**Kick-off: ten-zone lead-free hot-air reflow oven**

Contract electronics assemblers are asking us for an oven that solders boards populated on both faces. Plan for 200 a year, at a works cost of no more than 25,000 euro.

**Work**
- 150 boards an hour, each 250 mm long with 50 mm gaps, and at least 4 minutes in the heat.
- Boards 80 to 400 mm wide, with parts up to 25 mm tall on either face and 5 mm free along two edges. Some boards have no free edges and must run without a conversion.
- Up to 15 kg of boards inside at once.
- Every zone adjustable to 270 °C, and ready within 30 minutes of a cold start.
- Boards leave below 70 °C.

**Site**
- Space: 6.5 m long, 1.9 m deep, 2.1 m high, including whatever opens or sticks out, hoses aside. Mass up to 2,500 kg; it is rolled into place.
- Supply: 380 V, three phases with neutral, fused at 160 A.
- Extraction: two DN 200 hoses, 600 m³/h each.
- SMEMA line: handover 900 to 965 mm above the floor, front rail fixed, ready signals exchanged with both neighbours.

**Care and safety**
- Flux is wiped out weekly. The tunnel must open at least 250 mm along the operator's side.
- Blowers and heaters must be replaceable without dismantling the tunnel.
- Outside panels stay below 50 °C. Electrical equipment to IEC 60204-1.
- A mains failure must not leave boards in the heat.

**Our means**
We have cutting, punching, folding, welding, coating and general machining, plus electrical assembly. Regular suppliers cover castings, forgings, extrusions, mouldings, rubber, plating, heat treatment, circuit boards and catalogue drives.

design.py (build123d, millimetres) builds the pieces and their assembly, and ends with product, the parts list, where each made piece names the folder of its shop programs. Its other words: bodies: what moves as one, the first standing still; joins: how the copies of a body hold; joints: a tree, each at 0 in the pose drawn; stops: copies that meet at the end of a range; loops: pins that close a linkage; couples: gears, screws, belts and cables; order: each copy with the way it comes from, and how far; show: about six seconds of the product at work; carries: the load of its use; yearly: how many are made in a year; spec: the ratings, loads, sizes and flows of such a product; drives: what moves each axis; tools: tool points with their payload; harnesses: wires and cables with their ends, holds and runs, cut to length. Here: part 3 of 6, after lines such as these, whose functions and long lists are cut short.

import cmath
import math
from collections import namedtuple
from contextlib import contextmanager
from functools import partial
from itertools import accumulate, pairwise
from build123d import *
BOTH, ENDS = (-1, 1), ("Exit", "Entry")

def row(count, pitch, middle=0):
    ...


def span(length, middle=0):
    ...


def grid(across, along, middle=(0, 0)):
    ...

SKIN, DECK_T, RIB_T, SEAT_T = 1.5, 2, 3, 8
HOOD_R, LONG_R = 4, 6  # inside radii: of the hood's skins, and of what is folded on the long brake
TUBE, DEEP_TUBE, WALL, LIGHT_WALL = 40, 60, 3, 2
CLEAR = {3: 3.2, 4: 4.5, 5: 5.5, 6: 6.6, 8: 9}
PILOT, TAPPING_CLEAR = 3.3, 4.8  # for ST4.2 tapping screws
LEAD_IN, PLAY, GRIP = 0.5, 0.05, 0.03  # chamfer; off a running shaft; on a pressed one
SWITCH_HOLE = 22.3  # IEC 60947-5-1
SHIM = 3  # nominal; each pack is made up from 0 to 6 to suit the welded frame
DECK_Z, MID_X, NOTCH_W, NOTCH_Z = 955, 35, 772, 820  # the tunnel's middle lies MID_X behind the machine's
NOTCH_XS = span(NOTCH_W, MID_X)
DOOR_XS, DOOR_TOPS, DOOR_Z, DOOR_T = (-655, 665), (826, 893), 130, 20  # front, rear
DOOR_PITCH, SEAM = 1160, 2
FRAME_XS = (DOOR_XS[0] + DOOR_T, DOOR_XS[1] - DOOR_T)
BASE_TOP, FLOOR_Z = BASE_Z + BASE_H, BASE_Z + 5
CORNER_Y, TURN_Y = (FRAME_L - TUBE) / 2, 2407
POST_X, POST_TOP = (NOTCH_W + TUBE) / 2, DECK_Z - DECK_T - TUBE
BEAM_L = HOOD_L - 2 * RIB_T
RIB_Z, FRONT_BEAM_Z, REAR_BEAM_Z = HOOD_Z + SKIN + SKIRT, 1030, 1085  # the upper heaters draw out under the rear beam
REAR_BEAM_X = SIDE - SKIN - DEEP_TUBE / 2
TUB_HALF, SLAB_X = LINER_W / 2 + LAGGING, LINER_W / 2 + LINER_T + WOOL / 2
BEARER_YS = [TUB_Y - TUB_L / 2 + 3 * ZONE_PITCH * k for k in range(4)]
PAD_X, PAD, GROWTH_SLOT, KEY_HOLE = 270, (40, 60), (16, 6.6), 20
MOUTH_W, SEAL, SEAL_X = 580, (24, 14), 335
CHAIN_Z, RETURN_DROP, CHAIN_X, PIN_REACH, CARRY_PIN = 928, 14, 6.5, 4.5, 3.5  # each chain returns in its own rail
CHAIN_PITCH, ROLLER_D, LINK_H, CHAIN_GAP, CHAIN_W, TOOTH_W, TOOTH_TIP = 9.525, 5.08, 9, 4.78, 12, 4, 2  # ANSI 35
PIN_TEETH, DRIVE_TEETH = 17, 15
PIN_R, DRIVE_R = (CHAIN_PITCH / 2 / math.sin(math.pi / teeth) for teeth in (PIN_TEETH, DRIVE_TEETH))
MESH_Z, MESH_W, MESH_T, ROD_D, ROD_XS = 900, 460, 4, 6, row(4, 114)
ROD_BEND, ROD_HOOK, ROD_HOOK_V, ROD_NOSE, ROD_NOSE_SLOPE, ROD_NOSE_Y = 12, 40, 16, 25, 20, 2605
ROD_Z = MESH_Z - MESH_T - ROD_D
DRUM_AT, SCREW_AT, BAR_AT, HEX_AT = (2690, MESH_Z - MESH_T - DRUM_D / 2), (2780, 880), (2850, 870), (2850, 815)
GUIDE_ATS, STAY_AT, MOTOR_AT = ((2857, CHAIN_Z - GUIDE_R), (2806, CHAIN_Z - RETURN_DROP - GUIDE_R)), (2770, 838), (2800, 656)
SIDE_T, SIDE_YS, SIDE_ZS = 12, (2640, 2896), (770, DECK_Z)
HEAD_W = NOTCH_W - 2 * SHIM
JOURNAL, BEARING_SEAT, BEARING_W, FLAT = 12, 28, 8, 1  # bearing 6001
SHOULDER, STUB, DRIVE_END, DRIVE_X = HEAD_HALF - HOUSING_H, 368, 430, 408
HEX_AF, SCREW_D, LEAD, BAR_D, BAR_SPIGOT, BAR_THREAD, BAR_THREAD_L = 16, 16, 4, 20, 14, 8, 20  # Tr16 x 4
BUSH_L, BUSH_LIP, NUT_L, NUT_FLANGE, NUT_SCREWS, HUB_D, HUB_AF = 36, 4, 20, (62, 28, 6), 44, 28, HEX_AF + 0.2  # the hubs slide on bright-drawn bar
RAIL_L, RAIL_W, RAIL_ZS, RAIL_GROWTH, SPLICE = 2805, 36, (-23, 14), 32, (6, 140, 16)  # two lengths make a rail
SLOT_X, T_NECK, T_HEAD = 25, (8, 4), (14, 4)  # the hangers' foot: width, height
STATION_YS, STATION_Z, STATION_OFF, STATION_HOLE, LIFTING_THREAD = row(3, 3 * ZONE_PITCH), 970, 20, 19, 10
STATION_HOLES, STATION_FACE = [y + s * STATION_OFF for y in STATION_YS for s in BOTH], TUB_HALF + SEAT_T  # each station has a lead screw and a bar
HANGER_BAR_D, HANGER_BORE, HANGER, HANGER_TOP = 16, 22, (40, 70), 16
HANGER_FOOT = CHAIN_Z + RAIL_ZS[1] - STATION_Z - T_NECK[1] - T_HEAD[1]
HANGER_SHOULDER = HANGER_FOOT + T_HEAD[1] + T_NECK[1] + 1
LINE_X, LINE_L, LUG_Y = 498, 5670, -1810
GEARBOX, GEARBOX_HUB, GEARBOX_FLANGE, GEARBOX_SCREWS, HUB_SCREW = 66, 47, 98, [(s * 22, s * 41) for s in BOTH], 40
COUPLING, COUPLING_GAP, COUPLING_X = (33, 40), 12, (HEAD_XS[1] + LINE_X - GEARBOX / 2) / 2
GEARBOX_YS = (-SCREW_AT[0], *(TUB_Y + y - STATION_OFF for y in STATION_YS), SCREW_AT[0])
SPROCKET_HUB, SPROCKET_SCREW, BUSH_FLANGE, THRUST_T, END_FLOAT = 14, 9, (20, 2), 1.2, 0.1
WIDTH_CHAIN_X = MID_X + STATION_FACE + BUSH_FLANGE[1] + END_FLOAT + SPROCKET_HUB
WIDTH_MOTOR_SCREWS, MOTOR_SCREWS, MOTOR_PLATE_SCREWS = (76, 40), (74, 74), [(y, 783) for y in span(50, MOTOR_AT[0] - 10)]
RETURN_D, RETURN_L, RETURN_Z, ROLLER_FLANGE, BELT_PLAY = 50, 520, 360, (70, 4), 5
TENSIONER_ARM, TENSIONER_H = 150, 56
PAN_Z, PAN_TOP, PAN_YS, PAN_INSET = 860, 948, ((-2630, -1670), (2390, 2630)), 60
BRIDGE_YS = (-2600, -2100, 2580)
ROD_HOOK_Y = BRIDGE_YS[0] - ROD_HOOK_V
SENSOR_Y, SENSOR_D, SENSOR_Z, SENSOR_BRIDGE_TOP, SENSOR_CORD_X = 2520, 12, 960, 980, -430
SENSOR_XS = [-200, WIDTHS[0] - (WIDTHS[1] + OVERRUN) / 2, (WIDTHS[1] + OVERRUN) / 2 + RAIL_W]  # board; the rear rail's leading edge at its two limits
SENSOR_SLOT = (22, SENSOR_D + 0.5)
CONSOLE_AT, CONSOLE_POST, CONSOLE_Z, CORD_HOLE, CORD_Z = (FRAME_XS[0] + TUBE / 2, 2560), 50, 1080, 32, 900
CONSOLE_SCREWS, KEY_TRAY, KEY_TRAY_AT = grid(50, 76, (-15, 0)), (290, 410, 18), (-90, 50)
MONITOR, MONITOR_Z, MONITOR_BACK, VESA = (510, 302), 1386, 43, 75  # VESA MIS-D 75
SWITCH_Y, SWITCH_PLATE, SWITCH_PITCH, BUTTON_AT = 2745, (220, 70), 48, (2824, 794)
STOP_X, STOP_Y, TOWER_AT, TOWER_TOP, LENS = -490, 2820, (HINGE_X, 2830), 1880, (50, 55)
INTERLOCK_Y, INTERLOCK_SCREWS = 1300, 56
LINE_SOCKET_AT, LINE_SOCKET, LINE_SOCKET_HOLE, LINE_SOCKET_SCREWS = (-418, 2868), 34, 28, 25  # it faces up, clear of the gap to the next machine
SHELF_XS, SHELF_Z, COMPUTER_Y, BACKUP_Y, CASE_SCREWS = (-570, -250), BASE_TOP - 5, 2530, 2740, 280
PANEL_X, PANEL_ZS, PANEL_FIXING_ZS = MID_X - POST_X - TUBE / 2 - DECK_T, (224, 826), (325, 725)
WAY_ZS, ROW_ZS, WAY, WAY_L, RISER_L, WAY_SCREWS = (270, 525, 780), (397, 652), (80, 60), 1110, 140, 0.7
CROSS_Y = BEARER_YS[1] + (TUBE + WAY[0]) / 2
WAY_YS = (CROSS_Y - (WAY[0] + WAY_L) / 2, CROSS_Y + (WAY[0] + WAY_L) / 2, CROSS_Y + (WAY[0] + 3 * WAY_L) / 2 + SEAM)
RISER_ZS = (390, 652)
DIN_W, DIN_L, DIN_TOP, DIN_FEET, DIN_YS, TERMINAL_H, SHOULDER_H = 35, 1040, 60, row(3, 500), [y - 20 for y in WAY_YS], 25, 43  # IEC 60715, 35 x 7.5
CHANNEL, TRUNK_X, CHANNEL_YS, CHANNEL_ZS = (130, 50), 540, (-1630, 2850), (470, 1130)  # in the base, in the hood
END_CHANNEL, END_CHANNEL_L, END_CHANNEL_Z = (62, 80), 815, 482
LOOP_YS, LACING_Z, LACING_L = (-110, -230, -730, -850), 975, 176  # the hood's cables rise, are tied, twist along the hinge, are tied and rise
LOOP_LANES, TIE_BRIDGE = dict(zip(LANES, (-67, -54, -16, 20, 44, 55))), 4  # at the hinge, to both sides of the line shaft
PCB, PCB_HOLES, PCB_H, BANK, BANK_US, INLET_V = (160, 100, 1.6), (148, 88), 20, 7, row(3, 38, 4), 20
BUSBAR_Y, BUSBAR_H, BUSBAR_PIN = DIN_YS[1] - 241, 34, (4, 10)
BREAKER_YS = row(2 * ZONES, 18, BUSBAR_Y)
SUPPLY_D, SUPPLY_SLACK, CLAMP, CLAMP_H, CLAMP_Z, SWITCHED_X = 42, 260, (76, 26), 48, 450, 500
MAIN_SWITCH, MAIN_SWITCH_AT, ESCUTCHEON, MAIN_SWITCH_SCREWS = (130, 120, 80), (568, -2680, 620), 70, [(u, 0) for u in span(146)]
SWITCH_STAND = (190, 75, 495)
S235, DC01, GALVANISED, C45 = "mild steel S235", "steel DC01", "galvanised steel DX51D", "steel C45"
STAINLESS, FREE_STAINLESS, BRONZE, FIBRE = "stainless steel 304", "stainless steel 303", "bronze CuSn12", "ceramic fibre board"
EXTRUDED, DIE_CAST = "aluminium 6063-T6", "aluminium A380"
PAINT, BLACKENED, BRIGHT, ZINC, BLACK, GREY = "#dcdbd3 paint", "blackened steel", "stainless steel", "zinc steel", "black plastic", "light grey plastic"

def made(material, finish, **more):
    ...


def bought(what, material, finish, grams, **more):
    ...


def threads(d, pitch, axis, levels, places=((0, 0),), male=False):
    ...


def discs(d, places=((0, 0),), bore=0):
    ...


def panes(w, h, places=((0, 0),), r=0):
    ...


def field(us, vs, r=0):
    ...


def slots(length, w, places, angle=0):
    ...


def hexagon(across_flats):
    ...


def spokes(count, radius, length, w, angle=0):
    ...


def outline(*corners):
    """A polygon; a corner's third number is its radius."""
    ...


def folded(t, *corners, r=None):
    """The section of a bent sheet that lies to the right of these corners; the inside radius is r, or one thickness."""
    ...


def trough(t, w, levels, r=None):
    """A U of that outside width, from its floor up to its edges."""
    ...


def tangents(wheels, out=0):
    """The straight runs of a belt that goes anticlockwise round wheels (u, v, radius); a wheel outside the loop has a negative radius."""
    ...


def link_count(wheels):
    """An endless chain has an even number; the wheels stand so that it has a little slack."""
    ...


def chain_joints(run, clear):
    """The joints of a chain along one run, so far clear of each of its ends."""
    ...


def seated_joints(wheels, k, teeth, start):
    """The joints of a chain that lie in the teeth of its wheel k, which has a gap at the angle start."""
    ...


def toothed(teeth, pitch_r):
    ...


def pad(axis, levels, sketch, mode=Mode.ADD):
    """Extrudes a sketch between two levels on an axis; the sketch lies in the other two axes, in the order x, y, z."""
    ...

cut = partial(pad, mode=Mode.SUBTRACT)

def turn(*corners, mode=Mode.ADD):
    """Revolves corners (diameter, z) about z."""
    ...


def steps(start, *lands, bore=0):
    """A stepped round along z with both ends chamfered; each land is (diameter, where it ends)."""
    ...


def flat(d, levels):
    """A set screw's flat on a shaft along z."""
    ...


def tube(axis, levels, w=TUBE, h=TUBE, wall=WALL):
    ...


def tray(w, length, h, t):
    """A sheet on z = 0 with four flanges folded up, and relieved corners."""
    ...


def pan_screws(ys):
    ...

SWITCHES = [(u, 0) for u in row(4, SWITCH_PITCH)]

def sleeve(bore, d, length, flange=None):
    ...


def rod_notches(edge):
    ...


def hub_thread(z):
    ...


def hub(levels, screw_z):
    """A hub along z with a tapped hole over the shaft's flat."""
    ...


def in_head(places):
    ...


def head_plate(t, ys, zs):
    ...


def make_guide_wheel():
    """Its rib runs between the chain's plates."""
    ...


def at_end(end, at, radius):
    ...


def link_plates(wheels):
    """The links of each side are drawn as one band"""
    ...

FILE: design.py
@made(STAINLESS, BRIGHT)
def make_mesh_support_rod():
    """Hooked in at the exit, it grows toward the entry, where its nose leads the mesh on. Unhooked and laid aside under the front rail, it frees the nozzle plates."""
    with BuildPart() as rod:
        with BuildLine(mode=Mode.PRIVATE) as path:
            hook = Line((ROD_HOOK_Y, -ROD_HOOK), (ROD_HOOK_Y, -ROD_BEND))
            knee = JernArc(hook @ 1, hook % 1, ROD_BEND, -90)
            run = Line(knee @ 1, (ROD_NOSE_Y, 0))
            brow = JernArc(run @ 1, run % 1, ROD_BEND, -ROD_NOSE_SLOPE)
            Line(brow @ 1, brow @ 1 + brow % 1 * ROD_NOSE)
        sweep(Pos(0, ROD_HOOK_Y, -ROD_HOOK) * discs(ROD_D), Plane.YZ * path.wire())
    return rod.part


@made(STAINLESS, BRIGHT)
def make_rod_bridge():
    with BuildPart() as bridge:
        top = ROD_Z + ROD_D / 2 - PAN_Z - SKIN
        pad("x", span(MOUTH_W), folded(DECK_T, (28, 0), (0, 0), (0, top)))
        cut("y", (0, DECK_T), rod_notches(top))
        cut("z", (0, DECK_T), discs(ROD_D + 1, [(x, ROD_HOOK_V) for x in ROD_XS]))
    return bridge.part


def drip_pan(ys):
    with BuildPart() as pan:
        middle = sum(ys) / 2
        pad("y", span(ys[1] - ys[0]), trough(SKIN, NOTCH_W, (0, PAN_TOP - PAN_Z)))
        cut("x", span(NOTCH_W), discs(CLEAR[5], [(y - middle, z - PAN_Z) for y, z in pan_screws(ys)]))
        if ys[0] < BRIDGE_YS[0] < ys[1]:
            cut("z", (0, SKIN), discs(ROD_D + 2, [(x, ROD_HOOK_Y - middle) for x in ROD_XS]))
    return pan.part


@made(STAINLESS, BRIGHT)
def make_exit_pan():
    return drip_pan(PAN_YS[0])


@made(STAINLESS, BRIGHT)
def make_entry_pan():
    return drip_pan(PAN_YS[1])


RETURN_ROLLER, TAKE_UP_ENDS = "ball-bearing conveyor roller 50 x 520 with two guide flanges, axle 14 tapped M8", (TENSIONER_H - NOTCH_W / 2, NOTCH_W / 2 - TENSIONER_H - SHIM)


def axle_hole(end):
    return end, end - math.copysign(18, end)


@bought(RETURN_ROLLER, S235, ZINC, 900, threads=threads(8, 1.25, "z", axle_hole(NOTCH_W / 2)))
def make_roller_axle():
    """It is screwed to the rear post only; its spigot floats in the front one, behind the mounting plates."""
    with BuildPart() as rod:
        shoulder = SHIM + 1 - NOTCH_W / 2
        steps(shoulder - 20, (8, shoulder), (14, NOTCH_W / 2))
        cut("z", axle_hole(NOTCH_W / 2), discs(8))
    return rod.part


@bought(RETURN_ROLLER, S235, ZINC, 780, threads=[thread for end in TAKE_UP_ENDS for thread in threads(8, 1.25, "z", axle_hole(end))])
def make_tension_axle():
    with BuildPart() as rod:
        pad("z", TAKE_UP_ENDS, discs(14))
        for end in TAKE_UP_ENDS:
            cut("z", axle_hole(end), discs(8))
    return rod.part


@bought("pack of shim rings DIN 988 8 x 14", "spring steel", "steel", 3)
def make_axle_shim():
    return sleeve(8.1, 14, SHIM)


@bought(RETURN_ROLLER, STAINLESS, BRIGHT, 1220)
def make_return_roller():
    with BuildPart() as shell:
        steps(-RETURN_L / 2, (RETURN_D, RETURN_L / 2), bore=14.1)
        (d, t), edge = ROLLER_FLANGE, MESH_W / 2 + BELT_PLAY
        for s in BOTH:
            turn((RETURN_D, s * edge), (d, s * (edge + t / 2)), (d, s * (edge + t)), (RETURN_D, s * (edge + t)))
    return shell.part


TENSIONER, TENSIONER_THREAD = "rubber-sprung tensioner arm 150, one screw M8, 0 to 135 N over 30 degrees", threads(8, 1.25, "z", (0, 18))
CHAIN_TENSIONER = f"{TENSIONER}, with chain guide wheel 30"


def tensioner_arm():
    pad("z", (0, TENSIONER_H), discs(36))
    pad("z", (TENSIONER_H - 5, TENSIONER_H), slots(TENSIONER_ARM + 24, 24, [(TENSIONER_ARM / 2, 0)]))
    cut("z", (0, 18), discs(8))


@bought(TENSIONER, S235, "blue paint", 450, threads=TENSIONER_THREAD)
def make_tensioner():
    with BuildPart() as tensioner:
        tensioner_arm()
        cut("z", (0, TENSIONER_H), discs(CLEAR[8], [(TENSIONER_ARM, 0)]))
    return tensioner.part


@bought(CHAIN_TENSIONER, S235, "blue paint", 470, threads=TENSIONER_THREAD)
def make_chain_tensioner():
    with BuildPart() as tensioner:
        tensioner_arm()
        pad("z", (RAIL_W - 2 * CHAIN_X, TENSIONER_H), discs(10, [(TENSIONER_ARM, 0)]))
    return tensioner.part


@bought(CHAIN_TENSIONER, STAINLESS, BRIGHT, 45)
def make_tension_wheel():
    return make_guide_wheel()


@bought("drip-feed oil cup 30 ml, stem M6", "brass C360", "brass", 90, threads=threads(6, 1, "z", (-8, 0), male=True))
def make_oil_cup():
    with BuildPart() as cup:
        steps(-8, (6, 0), (9, 20), (34, 58), (10, 68))
        pad("z", (0, 8), hexagon(10))
        cut("z", (-8, 24), discs(2))
        cut("z", (24, 55), discs(30))
    return cup.part


# ---------------------------------------------------------------- conveyor drive
CONVEYOR_MOTOR = "geared motor 220 V three-phase 90 W, gearbox 1:150, 20 N m, with encoder"
DRIVEN_ATS = (DRUM_AT, HEX_AT, MOTOR_AT)
DRIVE_WHEELS = [at_end(-1, at, DRIVE_R) for at in DRIVEN_ATS]


@made(S235, BLACKENED)
def make_motor_plate():
    """The gearmotor slides in its slots to tighten the drive chain."""
    with BuildPart() as plate:
        head_plate(SEAT_T, span(110, MOTOR_AT[0]), (MOTOR_AT[1] - 60, SIDE_ZS[0] + 26))
        cut("x", span(SEAT_T), discs(CLEAR[6], in_head(MOTOR_PLATE_SCREWS)))
        cut("x", span(SEAT_T), slots(*GROWTH_SLOT, in_head(grid(*MOTOR_SCREWS, MOTOR_AT)), 90))
        cut("x", span(SEAT_T), slots(30, 20, in_head([MOTOR_AT]), 90))
    return plate.part


@bought(CONVEYOR_MOTOR, DIE_CAST, "dark grey paint", 4500, threads=threads(6, 1, "z", (0, -14), grid(*MOTOR_SCREWS)))
def make_conveyor_motor():
    with BuildPart() as motor:
        pad("z", (-75, 0), panes(90, 90, r=6))
        steps(-215, (60, -190), (88, -75))
        pad("y", (-70, -40), panes(56, 56, [(0, -120)]))
        cut("z", (-14, 0), discs(6, grid(*MOTOR_SCREWS)))
        cut("z", (-40, 0), discs(JOURNAL + 0.1))
    return motor.part


@bought(CONVEYOR_MOTOR, C45, "steel", 75)
def make_conveyor_motor_shaft():
    with BuildPart() as shaft:
        steps(-39.9, (JOURNAL, DRIVE_END - HEAD_W / 2))
        flat(JOURNAL, (DRIVE_X - HEAD_W / 2, DRIVE_END - HEAD_W / 2))
    return shaft.part


@bought("sprocket ANSI 35, 15 teeth, hardened, bore 12", C45, BLACKENED, 90, threads=hub_thread(SPROCKET_SCREW))
def make_drive_sprocket():
    with BuildPart() as sprocket:
        pad("z", span(TOOTH_W), toothed(DRIVE_TEETH, DRIVE_R))
        pad("z", (0, CHAIN_W / 2 - 1), discs(34.5))
        hub((-TOOTH_W / 2, SPROCKET_HUB), SPROCKET_SCREW)
    return sprocket.part


def roller_chain(wheels, start):
    seated = [joint for k in range(len(wheels)) for joint in seated_joints(wheels, k, DRIVE_TEETH, start)]
    with BuildPart() as chain:
        link_plates(wheels)
        pad("x", span(CHAIN_GAP), discs(ROLLER_D, seated + [joint for run in tangents(wheels) for joint in chain_joints(run, (18, 18))]))
    return chain.part


@bought(f"roller chain ANSI 35, endless, {link_count(DRIVE_WHEELS)} links", C45, "steel", 220)
def make_drive_chain():
    return roller_chain(DRIVE_WHEELS, 180)


# ---------------------------------------------------------------- width drive
WIDTH_MOTOR = "brushless geared motor 24 V 40 W, gearbox 1:30, 3 N m, hollow D shaft 12, with encoder"
MITRE = "mitre gearbox 1:1, size 66, hollow through shaft 12, output shaft 12"
WIDTH_MOTOR_L, HOLLOW_SHAFT = 130, (3, 65)
WIDTH_WHEELS = [(0, z, DRIVE_R) for z in (SCREW_AT[1], STATION_Z)]


@bought(WIDTH_MOTOR, DIE_CAST, "black paint", 1300)
def make_width_motor():
    with BuildPart() as motor:
        pad("z", (0, 6), panes(WIDTH_MOTOR_SCREWS[0] + 14, 60, r=4))
        pad("z", (6, 68), panes(60, 60, r=4))
        steps(68, (57, WIDTH_MOTOR_L))
        cut("z", (HOLLOW_SHAFT[0] - 0.1, HOLLOW_SHAFT[1] + 0.1), discs(20.1))
        cut("z", (0, HOLLOW_SHAFT[0]), discs(JOURNAL + 2))
        cut("z", (0, 6), discs(CLEAR[5], grid(*WIDTH_MOTOR_SCREWS)))
    return motor.part


@bought(WIDTH_MOTOR, C45, "steel", 80)
def make_width_motor_shaft():
    with BuildPart() as shaft:
        pad("z", HOLLOW_SHAFT, discs(20, bore=JOURNAL))
        pad("z", HOLLOW_SHAFT, field(span(8), (-8, FLAT - JOURNAL / 2)))
    return shaft.part


@bought(MITRE, DIE_CAST, "aluminium", 750)
def make_mitre_gearbox():
    with BuildPart() as case:
        Box(GEARBOX, GEARBOX, GEARBOX)
        flange = (GEARBOX / 2 - 5, GEARBOX / 2)
        pad("z", flange, panes(GEARBOX, GEARBOX_FLANGE, r=4))
        cut("z", flange, discs(CLEAR[6], GEARBOX_SCREWS))
        cut("y", span(GEARBOX), discs(2 * JOURNAL + 0.1))
        cut("x", (-GEARBOX / 2, 0), discs(2 * JOURNAL + 0.1))
    return case.part


@bought(MITRE, C45, "steel", 210, threads=hub_thread(HUB_SCREW))
def make_mitre_input():
    with BuildPart() as shaft:
        hub((-GEARBOX / 2, GEARBOX_HUB), HUB_SCREW)
    return shaft.part


def mitre_shaft(end):
    with BuildPart() as shaft:
        steps(JOURNAL + 0.1, (2 * JOURNAL, GEARBOX / 2), (JOURNAL, end))
        flat(JOURNAL, (max(end - 20, GEARBOX / 2 + 1), end))
    return shaft.part


@bought(MITRE, C45, "steel", 90)
def make_mitre_output():
    return mitre_shaft(LINE_X - COUPLING_X - COUPLING_GAP / 2)


@bought(MITRE, C45, "steel", 120)
def make_mitre_spindle():
    return mitre_shaft(round(LINE_X - WIDTH_CHAIN_X + TOOTH_W / 2))


@bought("Oldham coupling 33 x 40 with clamp hubs, D bores 12, 9 N m, offset to 3", "aluminium 7075-T6", "aluminium", 80)
def make_screw_coupling():
    """It takes up the offset between the head's lead screw and the gearbox on the welded frame."""
    with BuildPart() as coupling:
        (d, length), disc = COUPLING, span(COUPLING_GAP - 4)
        steps(-length / 2, (d, disc[0]), (d - 1, disc[1]), (d, length / 2), bore=JOURNAL)
        pad("z", span(length), field(span(8), (-8, FLAT - JOURNAL / 2)))
        for s in BOTH:
            cut("z", (s * COUPLING_GAP / 2, s * length / 2), field(span(1.5), (0, d)))
    return coupling.part


@made(S235, PAINT)
def make_gearbox_plate():
    """It also ties the deck rail to the rear top rail."""
    with BuildPart() as plate:
        pad("z", (0, SEAT_T), field((NOTCH_XS[1] + TUBE - LINE_X, FRAME_XS[1] - TUBE - LINE_X), span(120), r=4))
        cut("z", (0, SEAT_T), discs(6, GEARBOX_SCREWS))
    return plate.part


@made(FREE_STAINLESS, BRIGHT)
def make_line_shaft():
    with BuildPart() as shaft:
        steps(-LINE_L / 2, (JOURNAL - PLAY, LINE_L / 2))
        for y in GEARBOX_YS:
            flat(JOURNAL, span(14, y + HUB_SCREW))
    return shaft.part


@made(S235, PAINT)
def make_line_shaft_lug():
    with BuildPart() as lug:
        back, top = NOTCH_XS[1] + TUBE - LINE_X, POST_TOP + 30 - SCREW_AT[1]
        pad("y", span(SEAT_T), outline((back, -18), (18, -18, 12), (18, 14, 12), (back + 12, top), (back, top)))
        cut("y", span(SEAT_T), discs(HANGER_BAR_D))
    return lug.part


@bought("flanged graphite bronze bush 12 x 16 x 8", "sintered bronze", "bronze", 8)
def make_shaft_bush():
    return sleeve(JOURNAL, HANGER_BAR_D, SEAT_T, BUSH_FLANGE)


@bought(f"roller chain ANSI 35, endless, {link_count(WIDTH_WHEELS)} links", C45, "steel", 95)
def make_width_chain():
    return roller_chain(WIDTH_WHEELS, 0)


MIDDLE_THREAD = (5 - TUB_HALF, TUB_HALF - THRUST_T)


@made(FREE_STAINLESS, BRIGHT, threads=threads(SCREW_D, LEAD, "z", MIDDLE_THREAD, male=True))
def make_middle_lead_screw():
    """The rear bush lies between its thrust washer and its sprocket's hub; it has room to grow toward the front."""
    with BuildPart() as screw:
        rear = round(WIDTH_CHAIN_X + TOOTH_W / 2 - MID_X)
        steps(-STATION_FACE - 4, (JOURNAL - PLAY, MIDDLE_THREAD[0]), (SCREW_D, MIDDLE_THREAD[1]), (JOURNAL - PLAY, rear))
        flat(JOURNAL, (rear - SPROCKET_HUB - 1, rear))
    return screw.part


@bought("hardened support washer DIN 988 12 x 18 x 1.2", "spring steel", "steel", 1)
def make_thrust_washer():
    return sleeve(JOURNAL, 18, THRUST_T)


HANGER_BAR_END = STATION_FACE - 0.5


@made(FREE_STAINLESS, BRIGHT)
def make_hanger_bar():
    """A screw draws its shoulder against the rear station plate; it slides in the front one."""
    with BuildPart() as bar:
        steps(-STATION_FACE - 4, (HANGER_BAR_D - 2 * PLAY, TUB_HALF), (JOURNAL - PLAY, HANGER_BAR_END))
        cut("z", (HANGER_BAR_END, HANGER_BAR_END - BAR_THREAD_L), discs(BAR_THREAD))
        cut("z", (HANGER_BAR_END, HANGER_BAR_END - BAR_THREAD_L - 4), discs(6.8))
    return bar.part


@made(BRONZE, "bronze")
def make_rail_hanger():
    with BuildPart() as hanger:
        t, length = HANGER
        pad("z", (HANGER_SHOULDER, HANGER_TOP), panes(t, length))
        pad("z", (HANGER_FOOT, HANGER_SHOULDER), panes(T_NECK[0], length))
        pad("z", (HANGER_FOOT, HANGER_FOOT + T_HEAD[1]), panes(T_HEAD[0], length))
        cut("x", span(t), discs(HANGER_BAR_D, [(STATION_OFF, 0)]))
        cut("x", span(t), discs(HANGER_BORE, [(-STATION_OFF, 0)]))
        cut("z", (0, HANGER_TOP), discs(6, [(0, STATION_OFF)]))
    return hanger.part


@made(BRONZE, "bronze", threads=threads(SCREW_D, LEAD, "z", (-NUT_L, 4)))
def make_hanger_nut():
    with BuildPart() as nut:
        steps(-NUT_L, (HANGER_BORE + GRIP, 0), (HANGER_BORE + 4, 4), bore=SCREW_D)
    return nut.part


@made(DC01, ZINC)
def make_sensor_bridge():
    with BuildPart() as bridge:
        h, leg, toe = SENSOR_BRIDGE_TOP - DECK_Z, NOTCH_W / 2, NOTCH_W / 2 + 32
        pad("y", span(30), folded(RIB_T, (-toe, RIB_T), (-leg, RIB_T), (-leg, h), (leg, h), (leg, RIB_T), (toe, RIB_T)))
        cut("z", (0, h), discs(SENSOR_D, [(SENSOR_XS[0], 0)]))
        cut("z", (0, h), slots(*SENSOR_SLOT, [(x, 0) for x in SENSOR_XS[1:]]))
        cut("z", (0, h), discs(CLEAR[5], [(s * POST_X, 0) for s in BOTH]))
    return bridge.part


SENSOR_L = 45


@bought("photoelectric sensor M12, background suppression, 24 V PNP", STAINLESS, BRIGHT, 30, threads=threads(SENSOR_D, 1, "z", (0, 20), male=True))
def make_sensor():
    with BuildPart() as sensor:
        steps(0, (SENSOR_D, SENSOR_L))
        pad("z", (SENSOR_BRIDGE_TOP - SENSOR_Z, SENSOR_BRIDGE_TOP - SENSOR_Z + 4), hexagon(17))
    return sensor.part


@bought("sensor lock nut M12 x 1", STAINLESS, BRIGHT, 4, threads=threads(SENSOR_D, 1, "z", (0, 4)))
def make_sensor_nut():
    with BuildPart() as nut:
        pad("z", (0, 4), hexagon(17))
        cut("z", (0, 4), discs(SENSOR_D))
    return nut.part


# ---------------------------------------------------------------- console
POST_FOOT = DOOR_TOPS[0] + TUBE


@made(S235, PAINT)
def make_console_post():
    with BuildPart() as post:
        tube("z", (0, CONSOLE_Z - SEAT_T - POST_FOOT), CONSOLE_POST, CONSOLE_POST)
        cut("x", (0, CONSOLE_POST), discs(CORD_HOLE, [(0, CORD_Z - POST_FOOT)]))
    return post.part


def console_holes(t, d):
    cut("z", (0, t), discs(CORD_HOLE))
    cut("z", (0, t), discs(d, CONSOLE_SCREWS))


@made(S235, PAINT)
def make_console_cap():
    with BuildPart() as cap:
        pad("z", (0, SEAT_T), field((-55, 35), span(100), r=8))
        console_holes(SEAT_T, 6)
    return cap.part


@made(DC01, PAINT)
def make_keyboard_tray():
    with BuildPart() as blank:
        tray(*KEY_TRAY, DECK_T)
    with BuildPart() as shelf:
        with Locations(KEY_TRAY_AT):
            add(blank.part)
        console_holes(DECK_T, CLEAR[6])
    return shelf.part


@made(DC01, PAINT)
def make_monitor_bracket():
    with BuildPart() as bracket:
        h = MONITOR_Z - CONSOLE_Z - DECK_T
        pad("y", span(100), folded(RIB_T, (MONITOR_BACK + RIB_T, h + 50), (MONITOR_BACK + RIB_T, 0), (-55, 0)))
        console_holes(RIB_T, CLEAR[6])
        cut("x", (MONITOR_BACK, MONITOR_BACK + RIB_T), discs(CLEAR[4], grid(VESA, VESA, (0, h))))
    return bracket.part


@bought("monitor 22 inch, 24 V 25 W, VESA 75", "ABS", BLACK, 2900, threads=threads(4, 0.7, "x", (0, -8), grid(VESA, VESA)))
def make_monitor():
    with BuildPart() as monitor:
        pad("x", (-48, -26), panes(*MONITOR, r=4))
        pad("x", (-26, 0), panes(260, 170, r=12))
        cut("x", (-48, -46.5), panes(MONITOR[0] - 24, MONITOR[1] - 28, [(0, 2)]))
        cut("x", (-8, 0), discs(4, grid(VESA, VESA)))
    return monitor.part


KEYBOARD, KEYBOARD_AT, MOUSE, MOUSE_AT = (120, 290), (-165, 100), (100, 58), (-170, -105)


@bought("compact USB keyboard", "ABS", "grey plastic", 400)
def make_keyboard():
    with BuildPart() as keyboard:
        pad("z", (0, 14), panes(*KEYBOARD, r=5))
        with Locations((0, 0, 17)):
            with GridLocations(19, 19, 5, 14):
                Box(16, 16, 6)
    return keyboard.part


@bought("USB mouse", "ABS", GREY, 80)
def make_mouse():
    with BuildPart() as mouse:
        pad("z", (0, 32), panes(*MOUSE, r=24))
        fillet(mouse.edges().group_by(Axis.Z)[-1], 16)
    return mouse.part


@made(DC01, "dark grey paint")
def make_switch_plate():
    with BuildPart() as plate:
        pad("z", (0, 1), panes(*SWITCH_PLATE, r=5))
        cut("z", (0, 1), discs(SWITCH_HOLE, SWITCHES))
    return plate.part


@made(S235, PAINT)
def make_button_bracket():
    with BuildPart() as bracket:
        top = DOOR_TOPS[0] - BUTTON_AT[1]
        pad("x", span(46), folded(RIB_T, (-24, RIB_T), (top, RIB_T), (top, -22)))
        cut("z", (0, RIB_T), discs(SWITCH_HOLE))
    return bracket.part


BLOCK_H = 42
HEAD_THREAD = threads(22, 1, "z", (0, 9))


@bought("panel switch body 22 with contact blocks, 24 V 3 A", "PA6-GF30 V0", BLACK, 35, threads=threads(22, 1, "z", (0, 10), male=True))
def make_contact_block():
    with BuildPart() as block:
        pad("z", (-BLOCK_H, 0), panes(38, 22, r=2))
        pad("z", (-18, 0), panes(38, 30, r=2))
        pad("z", (0, 10), discs(22))
    return block.part


def switch_head(knob, top):
    with BuildPart() as head:
        steps(0, (29, 12))
        pad("z", (12, top), knob)
        cut("z", (0, 9), discs(22))
    return head.part


@bought("selector head 22", "PA6", BLACK, 15, threads=HEAD_THREAD)
def make_selector():
    return switch_head(panes(7, 26, r=2), 26)


@bought("push-button head 22, green", "PC", "green plastic", 12, threads=HEAD_THREAD)
def make_start_button():
    return switch_head(discs(22), 18)


@bought("push-button head 22, yellow", "PC", "yellow plastic", 12, threads=HEAD_THREAD)
def make_hood_button():
    return switch_head(discs(22), 18)


@bought("push-button head 22, black", "PC", BLACK, 12, threads=HEAD_THREAD)
def make_computer_button():
    return switch_head(discs(22), 24)


@bought("emergency stop head 40, latching, twist to release", "PC", "red plastic", 30, threads=HEAD_THREAD)
def make_stop_button():
    with BuildPart() as head:
        turn((0, 9), (22, 9), (22, 0), (30, 0), (30, 24), (40, 26), (40, 36), (30, 41), (0, 42))
    return head.part


@bought("emergency stop guard 90", "PC", "yellow plastic", 45)
def make_stop_guard():
    with BuildPart() as guard:
        turn((SWITCH_HOLE, 0), (86, 0), (90, 4), (90, 48), (87, 50), (83, 48), (82, 2), (SWITCH_HOLE, 2))
        cut("x", span(90), field(span(34), (20, 60), r=6))
    return guard.part


@bought("SMEMA socket, 14-way, with square flange 34 and its lead", "PA6-GF30 V0", BLACK, 30)
def make_line_socket():
    with BuildPart() as socket:
        steps(-24, (LINE_SOCKET_HOLE - 0.4, 12))
        pad("z", (0, 3), panes(LINE_SOCKET, LINE_SOCKET, r=3))
        cut("z", (2, 12), discs(LINE_SOCKET_HOLE - 5))
        cut("z", (0, 3), discs(CLEAR[3], grid(LINE_SOCKET_SCREWS, LINE_SOCKET_SCREWS)))
    return socket.part


TOWER = "LED tower light 50, three colours with buzzer, 24 V 5 W, on a pole M22 x 1"
POLE_H = TOWER_TOP - DECK_Z - 3 * LENS[1]
LAMP_THREAD, LAMP_NECK, LAMP_SOCKET = 40, 6, 9  # each lamp is screwed into the one below
NECK_THREAD = threads(LAMP_THREAD, 1.5, "z", (0, -LAMP_NECK), male=True)


def socket_thread(top):
    return threads(LAMP_THREAD, 1.5, "z", (top, top - LAMP_SOCKET))


@bought(TOWER, EXTRUDED, "aluminium", 450, threads=threads(22, 1, "z", (-10, 0), male=True) + socket_thread(POLE_H))
def make_tower_pole():
    with BuildPart() as pole:
        steps(-10, (22, 0), (38, 14), (20, POLE_H - 50), (LENS[0], POLE_H))
        cut("z", (POLE_H - LAMP_SOCKET, POLE_H), discs(LAMP_THREAD))
    return pole.part


def lens(top=False):
    with BuildPart() as lamp:
        steps(-LAMP_NECK, (LAMP_THREAD, 0), LENS)
        if not top:
            cut("z", (LENS[1] - LAMP_SOCKET, LENS[1]), discs(LAMP_THREAD))
    return lamp.part


@bought(TOWER, "PC", "green plastic", 50, threads=NECK_THREAD + socket_thread(LENS[1]))
def make_green_lamp():
    return lens()


@bought(TOWER, "PC", "orange plastic", 50, threads=NECK_THREAD + socket_thread(LENS[1]))
def make_amber_lamp():
    return lens()


@bought(TOWER, "PC", "red plastic", 50, threads=NECK_THREAD)
def make_red_lamp():
    return lens(top=True)


@bought("inductive safety interlock switch 24 V 2 A, range 10", "PBT-GF30", "yellow plastic", 180)
def make_hood_interlock():
    with BuildPart() as switch:
        pad("z", (0, 6), panes(36, INTERLOCK_SCREWS + 14, r=4))
        pad("z", (6, FRONT_BEAM_Z - DECK_Z - 5), panes(36, 36, r=4))
        cut("z", (0, 6), discs(CLEAR[5], [(0, y) for y in span(INTERLOCK_SCREWS)]))
    return switch.part


@bought("snap-in cable bush 20", "PA6", BLACK, 2)
def make_grommet():
    with BuildPart() as grommet:
        turn((17, -2), (25, -2), (25, 0), (KEY_HOLE, 0), (KEY_HOLE, DECK_T), (KEY_HOLE + 1, DECK_T), (KEY_HOLE - 1, 7), (17, 7))
    return grommet.part

@made(DC01, PAINT)
def make_computer_shelf():
    with BuildPart() as shelf:
        pad("y", span(CORNER_Y - TURN_Y - TUBE), trough(DECK_T, SHELF_XS[1] - SHELF_XS[0], (0, 30)))
        cut("z", (0, DECK_T), discs(5, [(x, (CORNER_Y + TURN_Y) / 2 - y) for x in span(CASE_SCREWS) for y in (COMPUTER_Y, BACKUP_Y)]))
    return shelf.part


COMPUTER, BACKUP = (250, 190, 80), (250, 150, 130)


def flanged_case(w, length, h):
    with BuildPart() as case:
        pad("z", (0, 2), panes(CASE_SCREWS + 20, length - 20, r=4))
        pad("z", (0, h), panes(w, length, r=4))
        cut("x", (-w / 2, 3 - w / 2), panes(4, h - 30, [(y, h / 2) for y in row(12, 10)]))
        cut("z", (0, 2), discs(CLEAR[5], [(x, 0) for x in span(CASE_SCREWS)]))
    return case.part


@bought("fanless industrial computer 24 V 40 W", EXTRUDED, "dark grey paint", 3200)
def make_computer():
    return flanged_case(*COMPUTER)


@bought("uninterruptible power supply 230 V 1000 VA", DC01, "black paint", 9500)
def make_backup_supply():
    return flanged_case(*BACKUP)


# ---------------------------------------------------------------- mounting plates and cable ways
PLATE_MIDS = [(a + b) / 2 for a, b in pairwise(BEARER_YS)]
PLATE_L = BEARER_YS[1] - BEARER_YS[0] - SEAM


def plate_screws(k):
    return [(y, z) for y in span(PLATE_L + SEAM - TUBE / 2, PLATE_MIDS[k]) for z in PANEL_FIXING_ZS]


def gear_screws(k):
    """Where the ducts and rails are screwed to a plate."""
    risers = [(CROSS_Y, z) for middle in RISER_ZS for z in span(WAY_SCREWS * RISER_L, middle)] if k == 1 else []
    return [(y, z) for y in span(WAY_SCREWS * WAY_L, WAY_YS[k]) for z in WAY_ZS] + [(DIN_YS[k] + y, z) for y in DIN_FEET for z in ROW_ZS] + risers


def mounting_plate(k):
    with BuildPart() as plate:
        pad("y", span(PLATE_L), folded(DECK_T, (-14, PANEL_ZS[1]), (DECK_T, PANEL_ZS[1]), (DECK_T, PANEL_ZS[0]), (-14, PANEL_ZS[0])))
        for d, places in ((CLEAR[5], plate_screws(k)), (PILOT, gear_screws(k))):
            cut("x", (0, DECK_T), discs(d, [(y - PLATE_MIDS[k], z) for y, z in places]))
        if k == 1:
            cut("x", (0, DECK_T), field(span(WAY[0], CROSS_Y - PLATE_MIDS[k]), (CHANNEL_ZS[0] - 5, CHANNEL_ZS[0] + 100), r=8))
    return plate.part


@made(GALVANISED, ZINC)
def make_supply_plate():
    return mounting_plate(0)


@made(GALVANISED, ZINC)
def make_power_plate():
    return mounting_plate(1)


@made(GALVANISED, ZINC)
def make_control_plate():
    return mounting_plate(2)


@made(DC01, PAINT)
def make_long_channel():
    with BuildPart() as channel:
        pad("y", span(CHANNEL_YS[1] - CHANNEL_YS[0]), trough(SKIN, CHANNEL[0], (0, CHANNEL[1]), LONG_R))
        cut("z", (0, CHANNEL[1]), field((-CHANNEL[0], 10 - CHANNEL[0] / 2), span(WAY[0] - 2 * SKIN, CROSS_Y - sum(CHANNEL_YS) / 2)))
    return channel.part


@made(DC01, PAINT)
def make_cross_channel():
    with BuildPart() as channel:
        pad("x", span(NOTCH_W + 2 * TUBE), trough(SKIN, WAY[0], (0, CHANNEL[1])))
    return channel.part


@made(DC01, PAINT)
def make_end_channel():
    with BuildPart() as channel:
        w, h = END_CHANNEL
        pad("y", span(END_CHANNEL_L), folded(SKIN, (0, h), (0, 0), (-w, 0), (-w, CHANNEL[1])))
    return channel.part


@made(DC01, PAINT)
def make_hood_channel():
    with BuildPart() as channel:
        pad("y", span(BEAM_L), trough(SKIN, CHANNEL[0], (0, CHANNEL[1]), LONG_R))
        cut("z", (0, SKIN), panes(96, 80, [(6, LOOP_YS[3])], r=15))
    return channel.part


def tie_slots():
    """They leave a bridge under each harness, for its tie."""
    lanes = sorted(LOOP_LANES.values())
    for a, b in pairwise([lanes[0] - 14, *lanes, lanes[-1] + 14]):
        cut("z", (-DECK_T, 0), field((a + TIE_BRIDGE / 2, b - TIE_BRIDGE / 2), span(12), r=1))


@made(DC01, PAINT)
def make_lacing_bar():
    with BuildPart() as bar:
        pad("x", span(LACING_L), folded(DECK_T, (-16, DECK_Z - LACING_Z), (-16, 0), (16, 0)))
        tie_slots()
    return bar.part


@made(DC01, PAINT)
def make_loop_bracket():
    with BuildPart() as bracket:
        back, top = REAR_BEAM_X - TRUNK_X, REAR_BEAM_Z - LACING_Z
        pad("y", span(32), folded(DECK_T, (-LACING_L / 2, 0), (back, 0), (back, top)))
        tie_slots()
    return bracket.part


def wiring_duct(length):
    with BuildPart() as duct:
        w, h = WAY
        pad("z", (0, h), panes(length, w))
        cut("z", (2, h), panes(length, w - 4))
        cut("z", (14, h), panes(8, w, [(u, 0) for u in row(length // 28, 28)]))
        cut("z", (0, 2), discs(TAPPING_CLEAR, [(u, 0) for u in span(WAY_SCREWS * length)]))
    return duct.part


@bought("slotted wiring duct 80 x 60, 1110 long", "PVC", "grey plastic", 620)
def make_wiring_duct():
    return wiring_duct(WAY_L)


@bought("slotted wiring duct 80 x 60, 140 long", "PVC", "grey plastic", 80)
def make_riser_duct():
    return wiring_duct(RISER_L)


@bought("top-hat rail 35 x 7.5, 1040 long, on three raised supports", GALVANISED, ZINC, 560)
def make_gear_rail():
    with BuildPart() as rail:
        floor = DIN_TOP - 7.5
        pad("z", (DIN_TOP - 1, DIN_TOP), panes(DIN_L, DIN_W))
        pad("z", (floor, DIN_TOP), panes(DIN_L, 27))
        cut("z", (floor + 1, DIN_TOP), panes(DIN_L, 25))
        feet = [(u, 0) for u in DIN_FEET]
        pad("z", (0, floor), panes(30, 27, feet))
        cut("z", (2, floor), panes(26, 27, feet))
        cut("z", (0, 2), discs(TAPPING_CLEAR, feet))
        cut("z", (floor, DIN_TOP), discs(14, feet))
    return rail.part


STUD_SEAT = 10


@bought("earth weld stud M6 with nut", S235, "copper", 10)
def make_earth_stud():
    with BuildPart() as stud:
        steps(0, (14, STUD_SEAT), (6, STUD_SEAT + 14))
        pad("z", (STUD_SEAT + 2, STUD_SEAT + 7), hexagon(10))
    return stud.part


# ---------------------------------------------------------------- supply cable and main switch
@bought("two-screw cable clamp 38 to 44 with rubber insert, on a steel weld plate", S235, ZINC, 420)
def make_cable_clamp():
    with BuildPart() as clamp:
        (w, length), top = CLAMP, CLAMP_H + SUPPLY_D / 2 + 8
        pad("z", (0, top), panes(w, length, r=3))
        pad("z", (top, top + 6), discs(10, [(u, 0) for u in span(w - 16)]))
        cut("y", span(length), discs(SUPPLY_D, [(0, CLAMP_H)]))
    return clamp.part


@made(S235, PAINT)
def make_switch_stand():
    """Its flanges stand on the rear base rail; the supply cable rises through its web."""
    with BuildPart() as stand:
        (w, depth, h), foot = SWITCH_STAND, BASE_TOP - MAIN_SWITCH_AT[2]
        pad("y", (foot, foot + h), trough(RIB_T, w, (-RIB_T, depth - RIB_T)))
        cut("z", (-RIB_T, 0), panes(2 * SUPPLY_D, 2 * (CLAMP_Z - BASE_TOP - CLAMP[1]), [(0, foot)], r=20))
        cut("z", (-RIB_T, 0), discs(5, MAIN_SWITCH_SCREWS))
    return stand.part


ISOLATOR = "main switch-disconnector 400 V 160 A, 4 poles and earth terminal, shrouded, with auxiliary contact and red padlockable handle"
HANDLE_Z = DOOR_XS[1] - MAIN_SWITCH_AT[0]


@bought(ISOLATOR, "PA6-GF30 V0", "yellow plastic", 1500)
def make_main_switch():
    with BuildPart() as switch:
        w, h, depth = MAIN_SWITCH
        pad("z", (0, depth), panes(w, h, r=3))
        pad("z", (0, 6), panes(w + 32, 30, r=3))
        pad("z", (depth, HANDLE_Z), panes(ESCUTCHEON, ESCUTCHEON, r=4))
        cut("z", (depth, HANDLE_Z), discs(12.1))
        cut("z", (0, 6), discs(CLEAR[5], MAIN_SWITCH_SCREWS))
    return switch.part


@bought(ISOLATOR, "PA6-GF30 V0", "red plastic", 60)
def make_switch_handle():
    with BuildPart() as handle:
        steps(MAIN_SWITCH[2] + 0.1, (12, HANDLE_Z + 0.1), (56, HANDLE_Z + 8))
        pad("z", (HANDLE_Z + 8, HANDLE_Z + 28), panes(16, 62, r=5))
        cut("x", span(16), discs(8, [(v, HANDLE_Z + 17) for v in row(3, 16)]))  # for padlocks
    return handle.part


# ---------------------------------------------------------------- switchgear; each unit stands on z = 0, the face of its rail, which runs along x
Case = namedtuple("Case", "w h depth")
CASES = {"Supply terminals": Case(100, 76, 60), "Main breaker": Case(90, 130, 82), "Heater contactor": Case(100, 130, 125), "Motor breaker": Case(53.5, 84, 68),
         "Zone breaker": Case(17.5, 84, 68), "Control breaker": Case(17.5, 84, 68), "Blower inverter": Case(72, 142, 124), "Conveyor inverter": Case(68, 128, 110),
         "Power supply": Case(86, 125, 125), "Neutral bar": Case(180, 50, 45), "Earth bar": Case(180, 50, 45), "Terminal strip": Case(160, 56, 46),
         "Solid state relay": Case(36, 100, 120), "Controller": Case(200, 100, 78), "Temperature module": Case(70, 100, 78), "Limiter": Case(100, 90, 100),
         "Safety relay": Case(45, 100, 112), "Hood drive": Case(90, 90, 60), "Width drive": Case(60, 100, 70), "Fan relay": Case(36, 78, 66),
         "Fuse block": Case(180, 110, 80), "Drive contactor": Case(45, 78, 90), "Board carrier": Case(PCB[0] + 6, PCB[1], PCB_H - 6)}


def rail_unit(name, front=None):
    """The case with its terminal shoulders and the claws that snap behind the rail."""
    w, h, depth = CASES[name]
    shoulder = min(depth, SHOULDER_H)
    pad("z", (0, shoulder), panes(w, h))
    if depth > shoulder:
        pad("z", (shoulder, depth), panes(w, front or h - 24))
    for s in BOTH:
        edge = DIN_W / 2
        pad("x", span(min(w, 40)), outline(*((s * v, z) for v, z in ((edge, 0), (edge, -1), (edge - 0.5, -1), (edge + 0.5, -5), (edge + 1.5, -5), (edge + 1.5, 0)))))
    return CASES[name]


def breaker(name, poles, plug_in=False):
    with BuildPart() as unit:
        w, h, depth = rail_unit(name, 45)
        pad("z", (depth, depth + 9), panes(w - 6, 8, [(0, 6)]))
        cut("z", (TERMINAL_H + 12, depth), discs(7, [(u, v) for u in row(poles, w / poles) for v in span(h - 18)]))
        if plug_in:
            cut("y", (h / 2 - BUSBAR_PIN[1] - 1, h / 2), discs(BUSBAR_PIN[0] - GRIP, [(0, TERMINAL_H)]))
    return unit.part


def terminal_row(name, ways):
    with BuildPart() as unit:
        w, h, depth = rail_unit(name)
        cut("z", (TERMINAL_H + 10, depth), panes(1, h, [(u, 0) for u in row(ways - 1, w / ways)]))
    return unit.part


def instrument(name, dial=False):
    with BuildPart() as unit:
        w, h, depth = rail_unit(name)
        cut("z", (depth - 1, depth), panes(w - 14, 14, [(0, h / 2 - 26)]))
        if dial:
            pad("z", (depth, depth + 8), discs(18, [(0, -6)]))
    return unit.part


HOUSING = "PA6-GF30 V0"


@bought("feed-through terminals 5 x 70 mm2, 192 A", HOUSING, "grey plastic", 750)
def make_supply_terminals():
    return terminal_row("Supply terminals", 5)


@bought("main isolating circuit breaker, 3 poles, 400 V 160 A, lockable, with auxiliary contact", HOUSING, GREY, 1200)
def make_main_breaker():
    return breaker("Main breaker", 3)


@bought("distribution block, 3 poles, 400 V 175 A through, with a fuse 25 A gG and two terminals on each tap", HOUSING, GREY, 900)
def make_fuse_block():
    return terminal_row("Fuse block", 6)


@bought("contactor, 3 poles, 400 V 160 A AC-1, coil 24 V, with mirror contact", HOUSING, "dark grey plastic", 2100)
def make_heater_contactor():
    return breaker("Heater contactor", 3)


@bought("safety contactor, 3 poles, 24 V 20 A DC, coil 24 V with suppressor, with mirror contact", HOUSING, "dark grey plastic", 480)
def make_drive_contactor():
    return breaker("Drive contactor", 3)


@bought("circuit breaker, 3 poles, 400 V C10", HOUSING, "white plastic", 340)
def make_motor_breaker():
    return breaker("Motor breaker", 3)


@bought("circuit breaker, 1 pole, 230 V B25, with a spring socket for the busbar", HOUSING, "white plastic", 115)
def make_zone_breaker():
    return breaker("Zone breaker", 1, plug_in=True)


@bought("circuit breaker, 1 pole, 230 V C6", HOUSING, "white plastic", 115)
def make_control_breaker():
    return breaker("Control breaker", 1)


@bought("insulated plug-in three-phase comb busbar 50 mm2, 20 ways, with centre feed terminals, 160 A", "copper", GREY, 680)
def make_comb_busbar():
    with BuildPart() as busbar:
        pad("y", (0, 12), panes(BREAKER_YS[-1] - BREAKER_YS[0] + 18, 22, [(0, TERMINAL_H)]))
        pad("y", (12, BUSBAR_H), panes(60, 26, [(0, TERMINAL_H)]))
        pad("y", (-BUSBAR_PIN[1], 0), discs(BUSBAR_PIN[0], [(y - BUSBAR_Y, TERMINAL_H) for y in BREAKER_YS]))
    return busbar.part


@bought("frequency inverter 380 V 1.5 kW with safe torque off, thermal contact input and run relay", "PC-ABS V0", "dark grey plastic", 1400)
def make_blower_inverter():
    return instrument("Blower inverter", dial=True)


@bought("frequency inverter 230 V 0.2 kW with safe torque off", "PC-ABS V0", "dark grey plastic", 800)
def make_conveyor_inverter():
    return instrument("Conveyor inverter", dial=True)


@bought("power supply 230 V to 24 V 20 A", EXTRUDED, "aluminium", 1500)
def make_power_supply():
    return terminal_row("Power supply", 10)


@bought("neutral distribution block 160 A, 32 ways", HOUSING, "blue plastic", 450)
def make_neutral_bar():
    return terminal_row("Neutral bar", 12)


@bought("earth distribution block 160 A, 32 ways", HOUSING, "green plastic", 450)
def make_earth_bar():
    return terminal_row("Earth bar", 12)


@bought("terminal strip 4 mm2, 26 ways, with bridges and a fuse terminal for each load", HOUSING, "grey plastic", 300)
def make_terminal_strip():
    return terminal_row("Terminal strip", 26)


@bought("solid-state relay 230 V 40 A on its heat sink, input 24 V, finger-safe terminals", EXTRUDED, "black aluminium", 480)
def make_solid_state_relay():
    with BuildPart() as relay:
        w, h, depth = rail_unit("Solid state relay")
        cut("y", span(h), panes(12, 5, [(s * (w / 2 - 6), z) for s in BOTH for z in row(5, 9, 68)]))
        pad("z", (depth, depth + 6), panes(w - 2, 44))
    return relay.part


@bought("programmable controller 24 V, 24 inputs, 12 transistor and 4 relay outputs, RS-485 and Ethernet", "PC-ABS V0", "dark grey plastic", 620)
def make_controller():
    return instrument("Controller")


@bought("temperature control module, 7 thermocouple inputs, 7 outputs 24 V, on the controller's side bus", "PC-ABS V0", "dark grey plastic", 210)
def make_temperature_module():
    return instrument("Temperature module")


@bought("over-temperature limiter, 10 inputs type K, with latching thermal cut-out contact, 24 V", "PC-ABS V0", GREY, 420)
def make_limiter():
    return instrument("Limiter", dial=True)


@bought("emergency stop safety relay 24 V 6 A with monitored manual reset", "PC-ABS V0", "yellow plastic", 260)
def make_safety_relay():
    return instrument("Safety relay")


@bought("synchronising drive for two actuators, 24 V 10 A", "PC-ABS V0", GREY, 240)
def make_hood_drive():
    return instrument("Hood drive")


@bought("brushless motor drive 24 V 3 A with position control", "PC-ABS V0", BLACK, 200)
def make_width_drive():
    return instrument("Width drive", dial=True)


@bought("relay 230 V 10 A on its socket, coil 24 V with diode", "PC V0", "orange plastic", 90)
def make_fan_relay():
    return instrument("Fan relay")


@bought("rail carrier for a board 160 x 100, inserts M3", HOUSING, "green plastic", 130, threads=threads(3, 0.5, "z", (PCB_H, PCB_H - 8), grid(*PCB_HOLES)))
def make_board_carrier():
    with BuildPart() as carrier:
        depth = rail_unit("Board carrier").depth
        pad("z", (depth, PCB_H), discs(7, grid(*PCB_HOLES)))
        pad("z", (depth, PCB_H), panes(120, 2, [(0, v) for v in span(PCB[1] - 2)]))
        cut("z", (PCB_H - 8, PCB_H), discs(3, grid(*PCB_HOLES)))
    return carrier.part


@made("FR4", "green plastic")
def make_relay_driver_board():
    with BuildPart() as board:
        pad("z", (0, PCB[2]), panes(*PCB[:2], r=2))
        cut("z", (0, PCB[2]), discs(CLEAR[3], grid(*PCB_HOLES)))
    return board.part


# ---------------------------------------------------------------- standard parts
KEYS = {4: 3, 5: 4, 6: 5, 8: 6}


def cap_screw(d, length):
    with BuildPart() as screw:
        steps(-length, (d, 0), ({5: 8.5, 6: 10, 8: 13}[d], d))
        cut("z", (0.45 * d, d), hexagon(KEYS[d]))
    return screw.part


def button_screw(d, length):
    with BuildPart() as screw:
        head, h = 1.9 * d, 0.55 * d
        turn((0, -length), (d - 1, -length), (d, 0.5 - length), (d, 0), (head, 0), (head, 0.15 * h), (0.9 * head, 0.4 * h), (0.4 * head, h), (0, h))
        cut("z", (0.3 * h, h), hexagon({4: 2.5, 5: 3}[d]))
    return screw.part


def pan_screw(d, length, head, h, tip):
    with BuildPart() as screw:
        turn((0, -length), (d - tip, -length), (d, tip - length), (d, 0), (head, 0), (head, 0.55 * h), (0.62 * head, h), (0, h))
        cut("z", (0.45 * h, h), spokes(4, head / 8, head / 4, 0.8))
    return screw.part
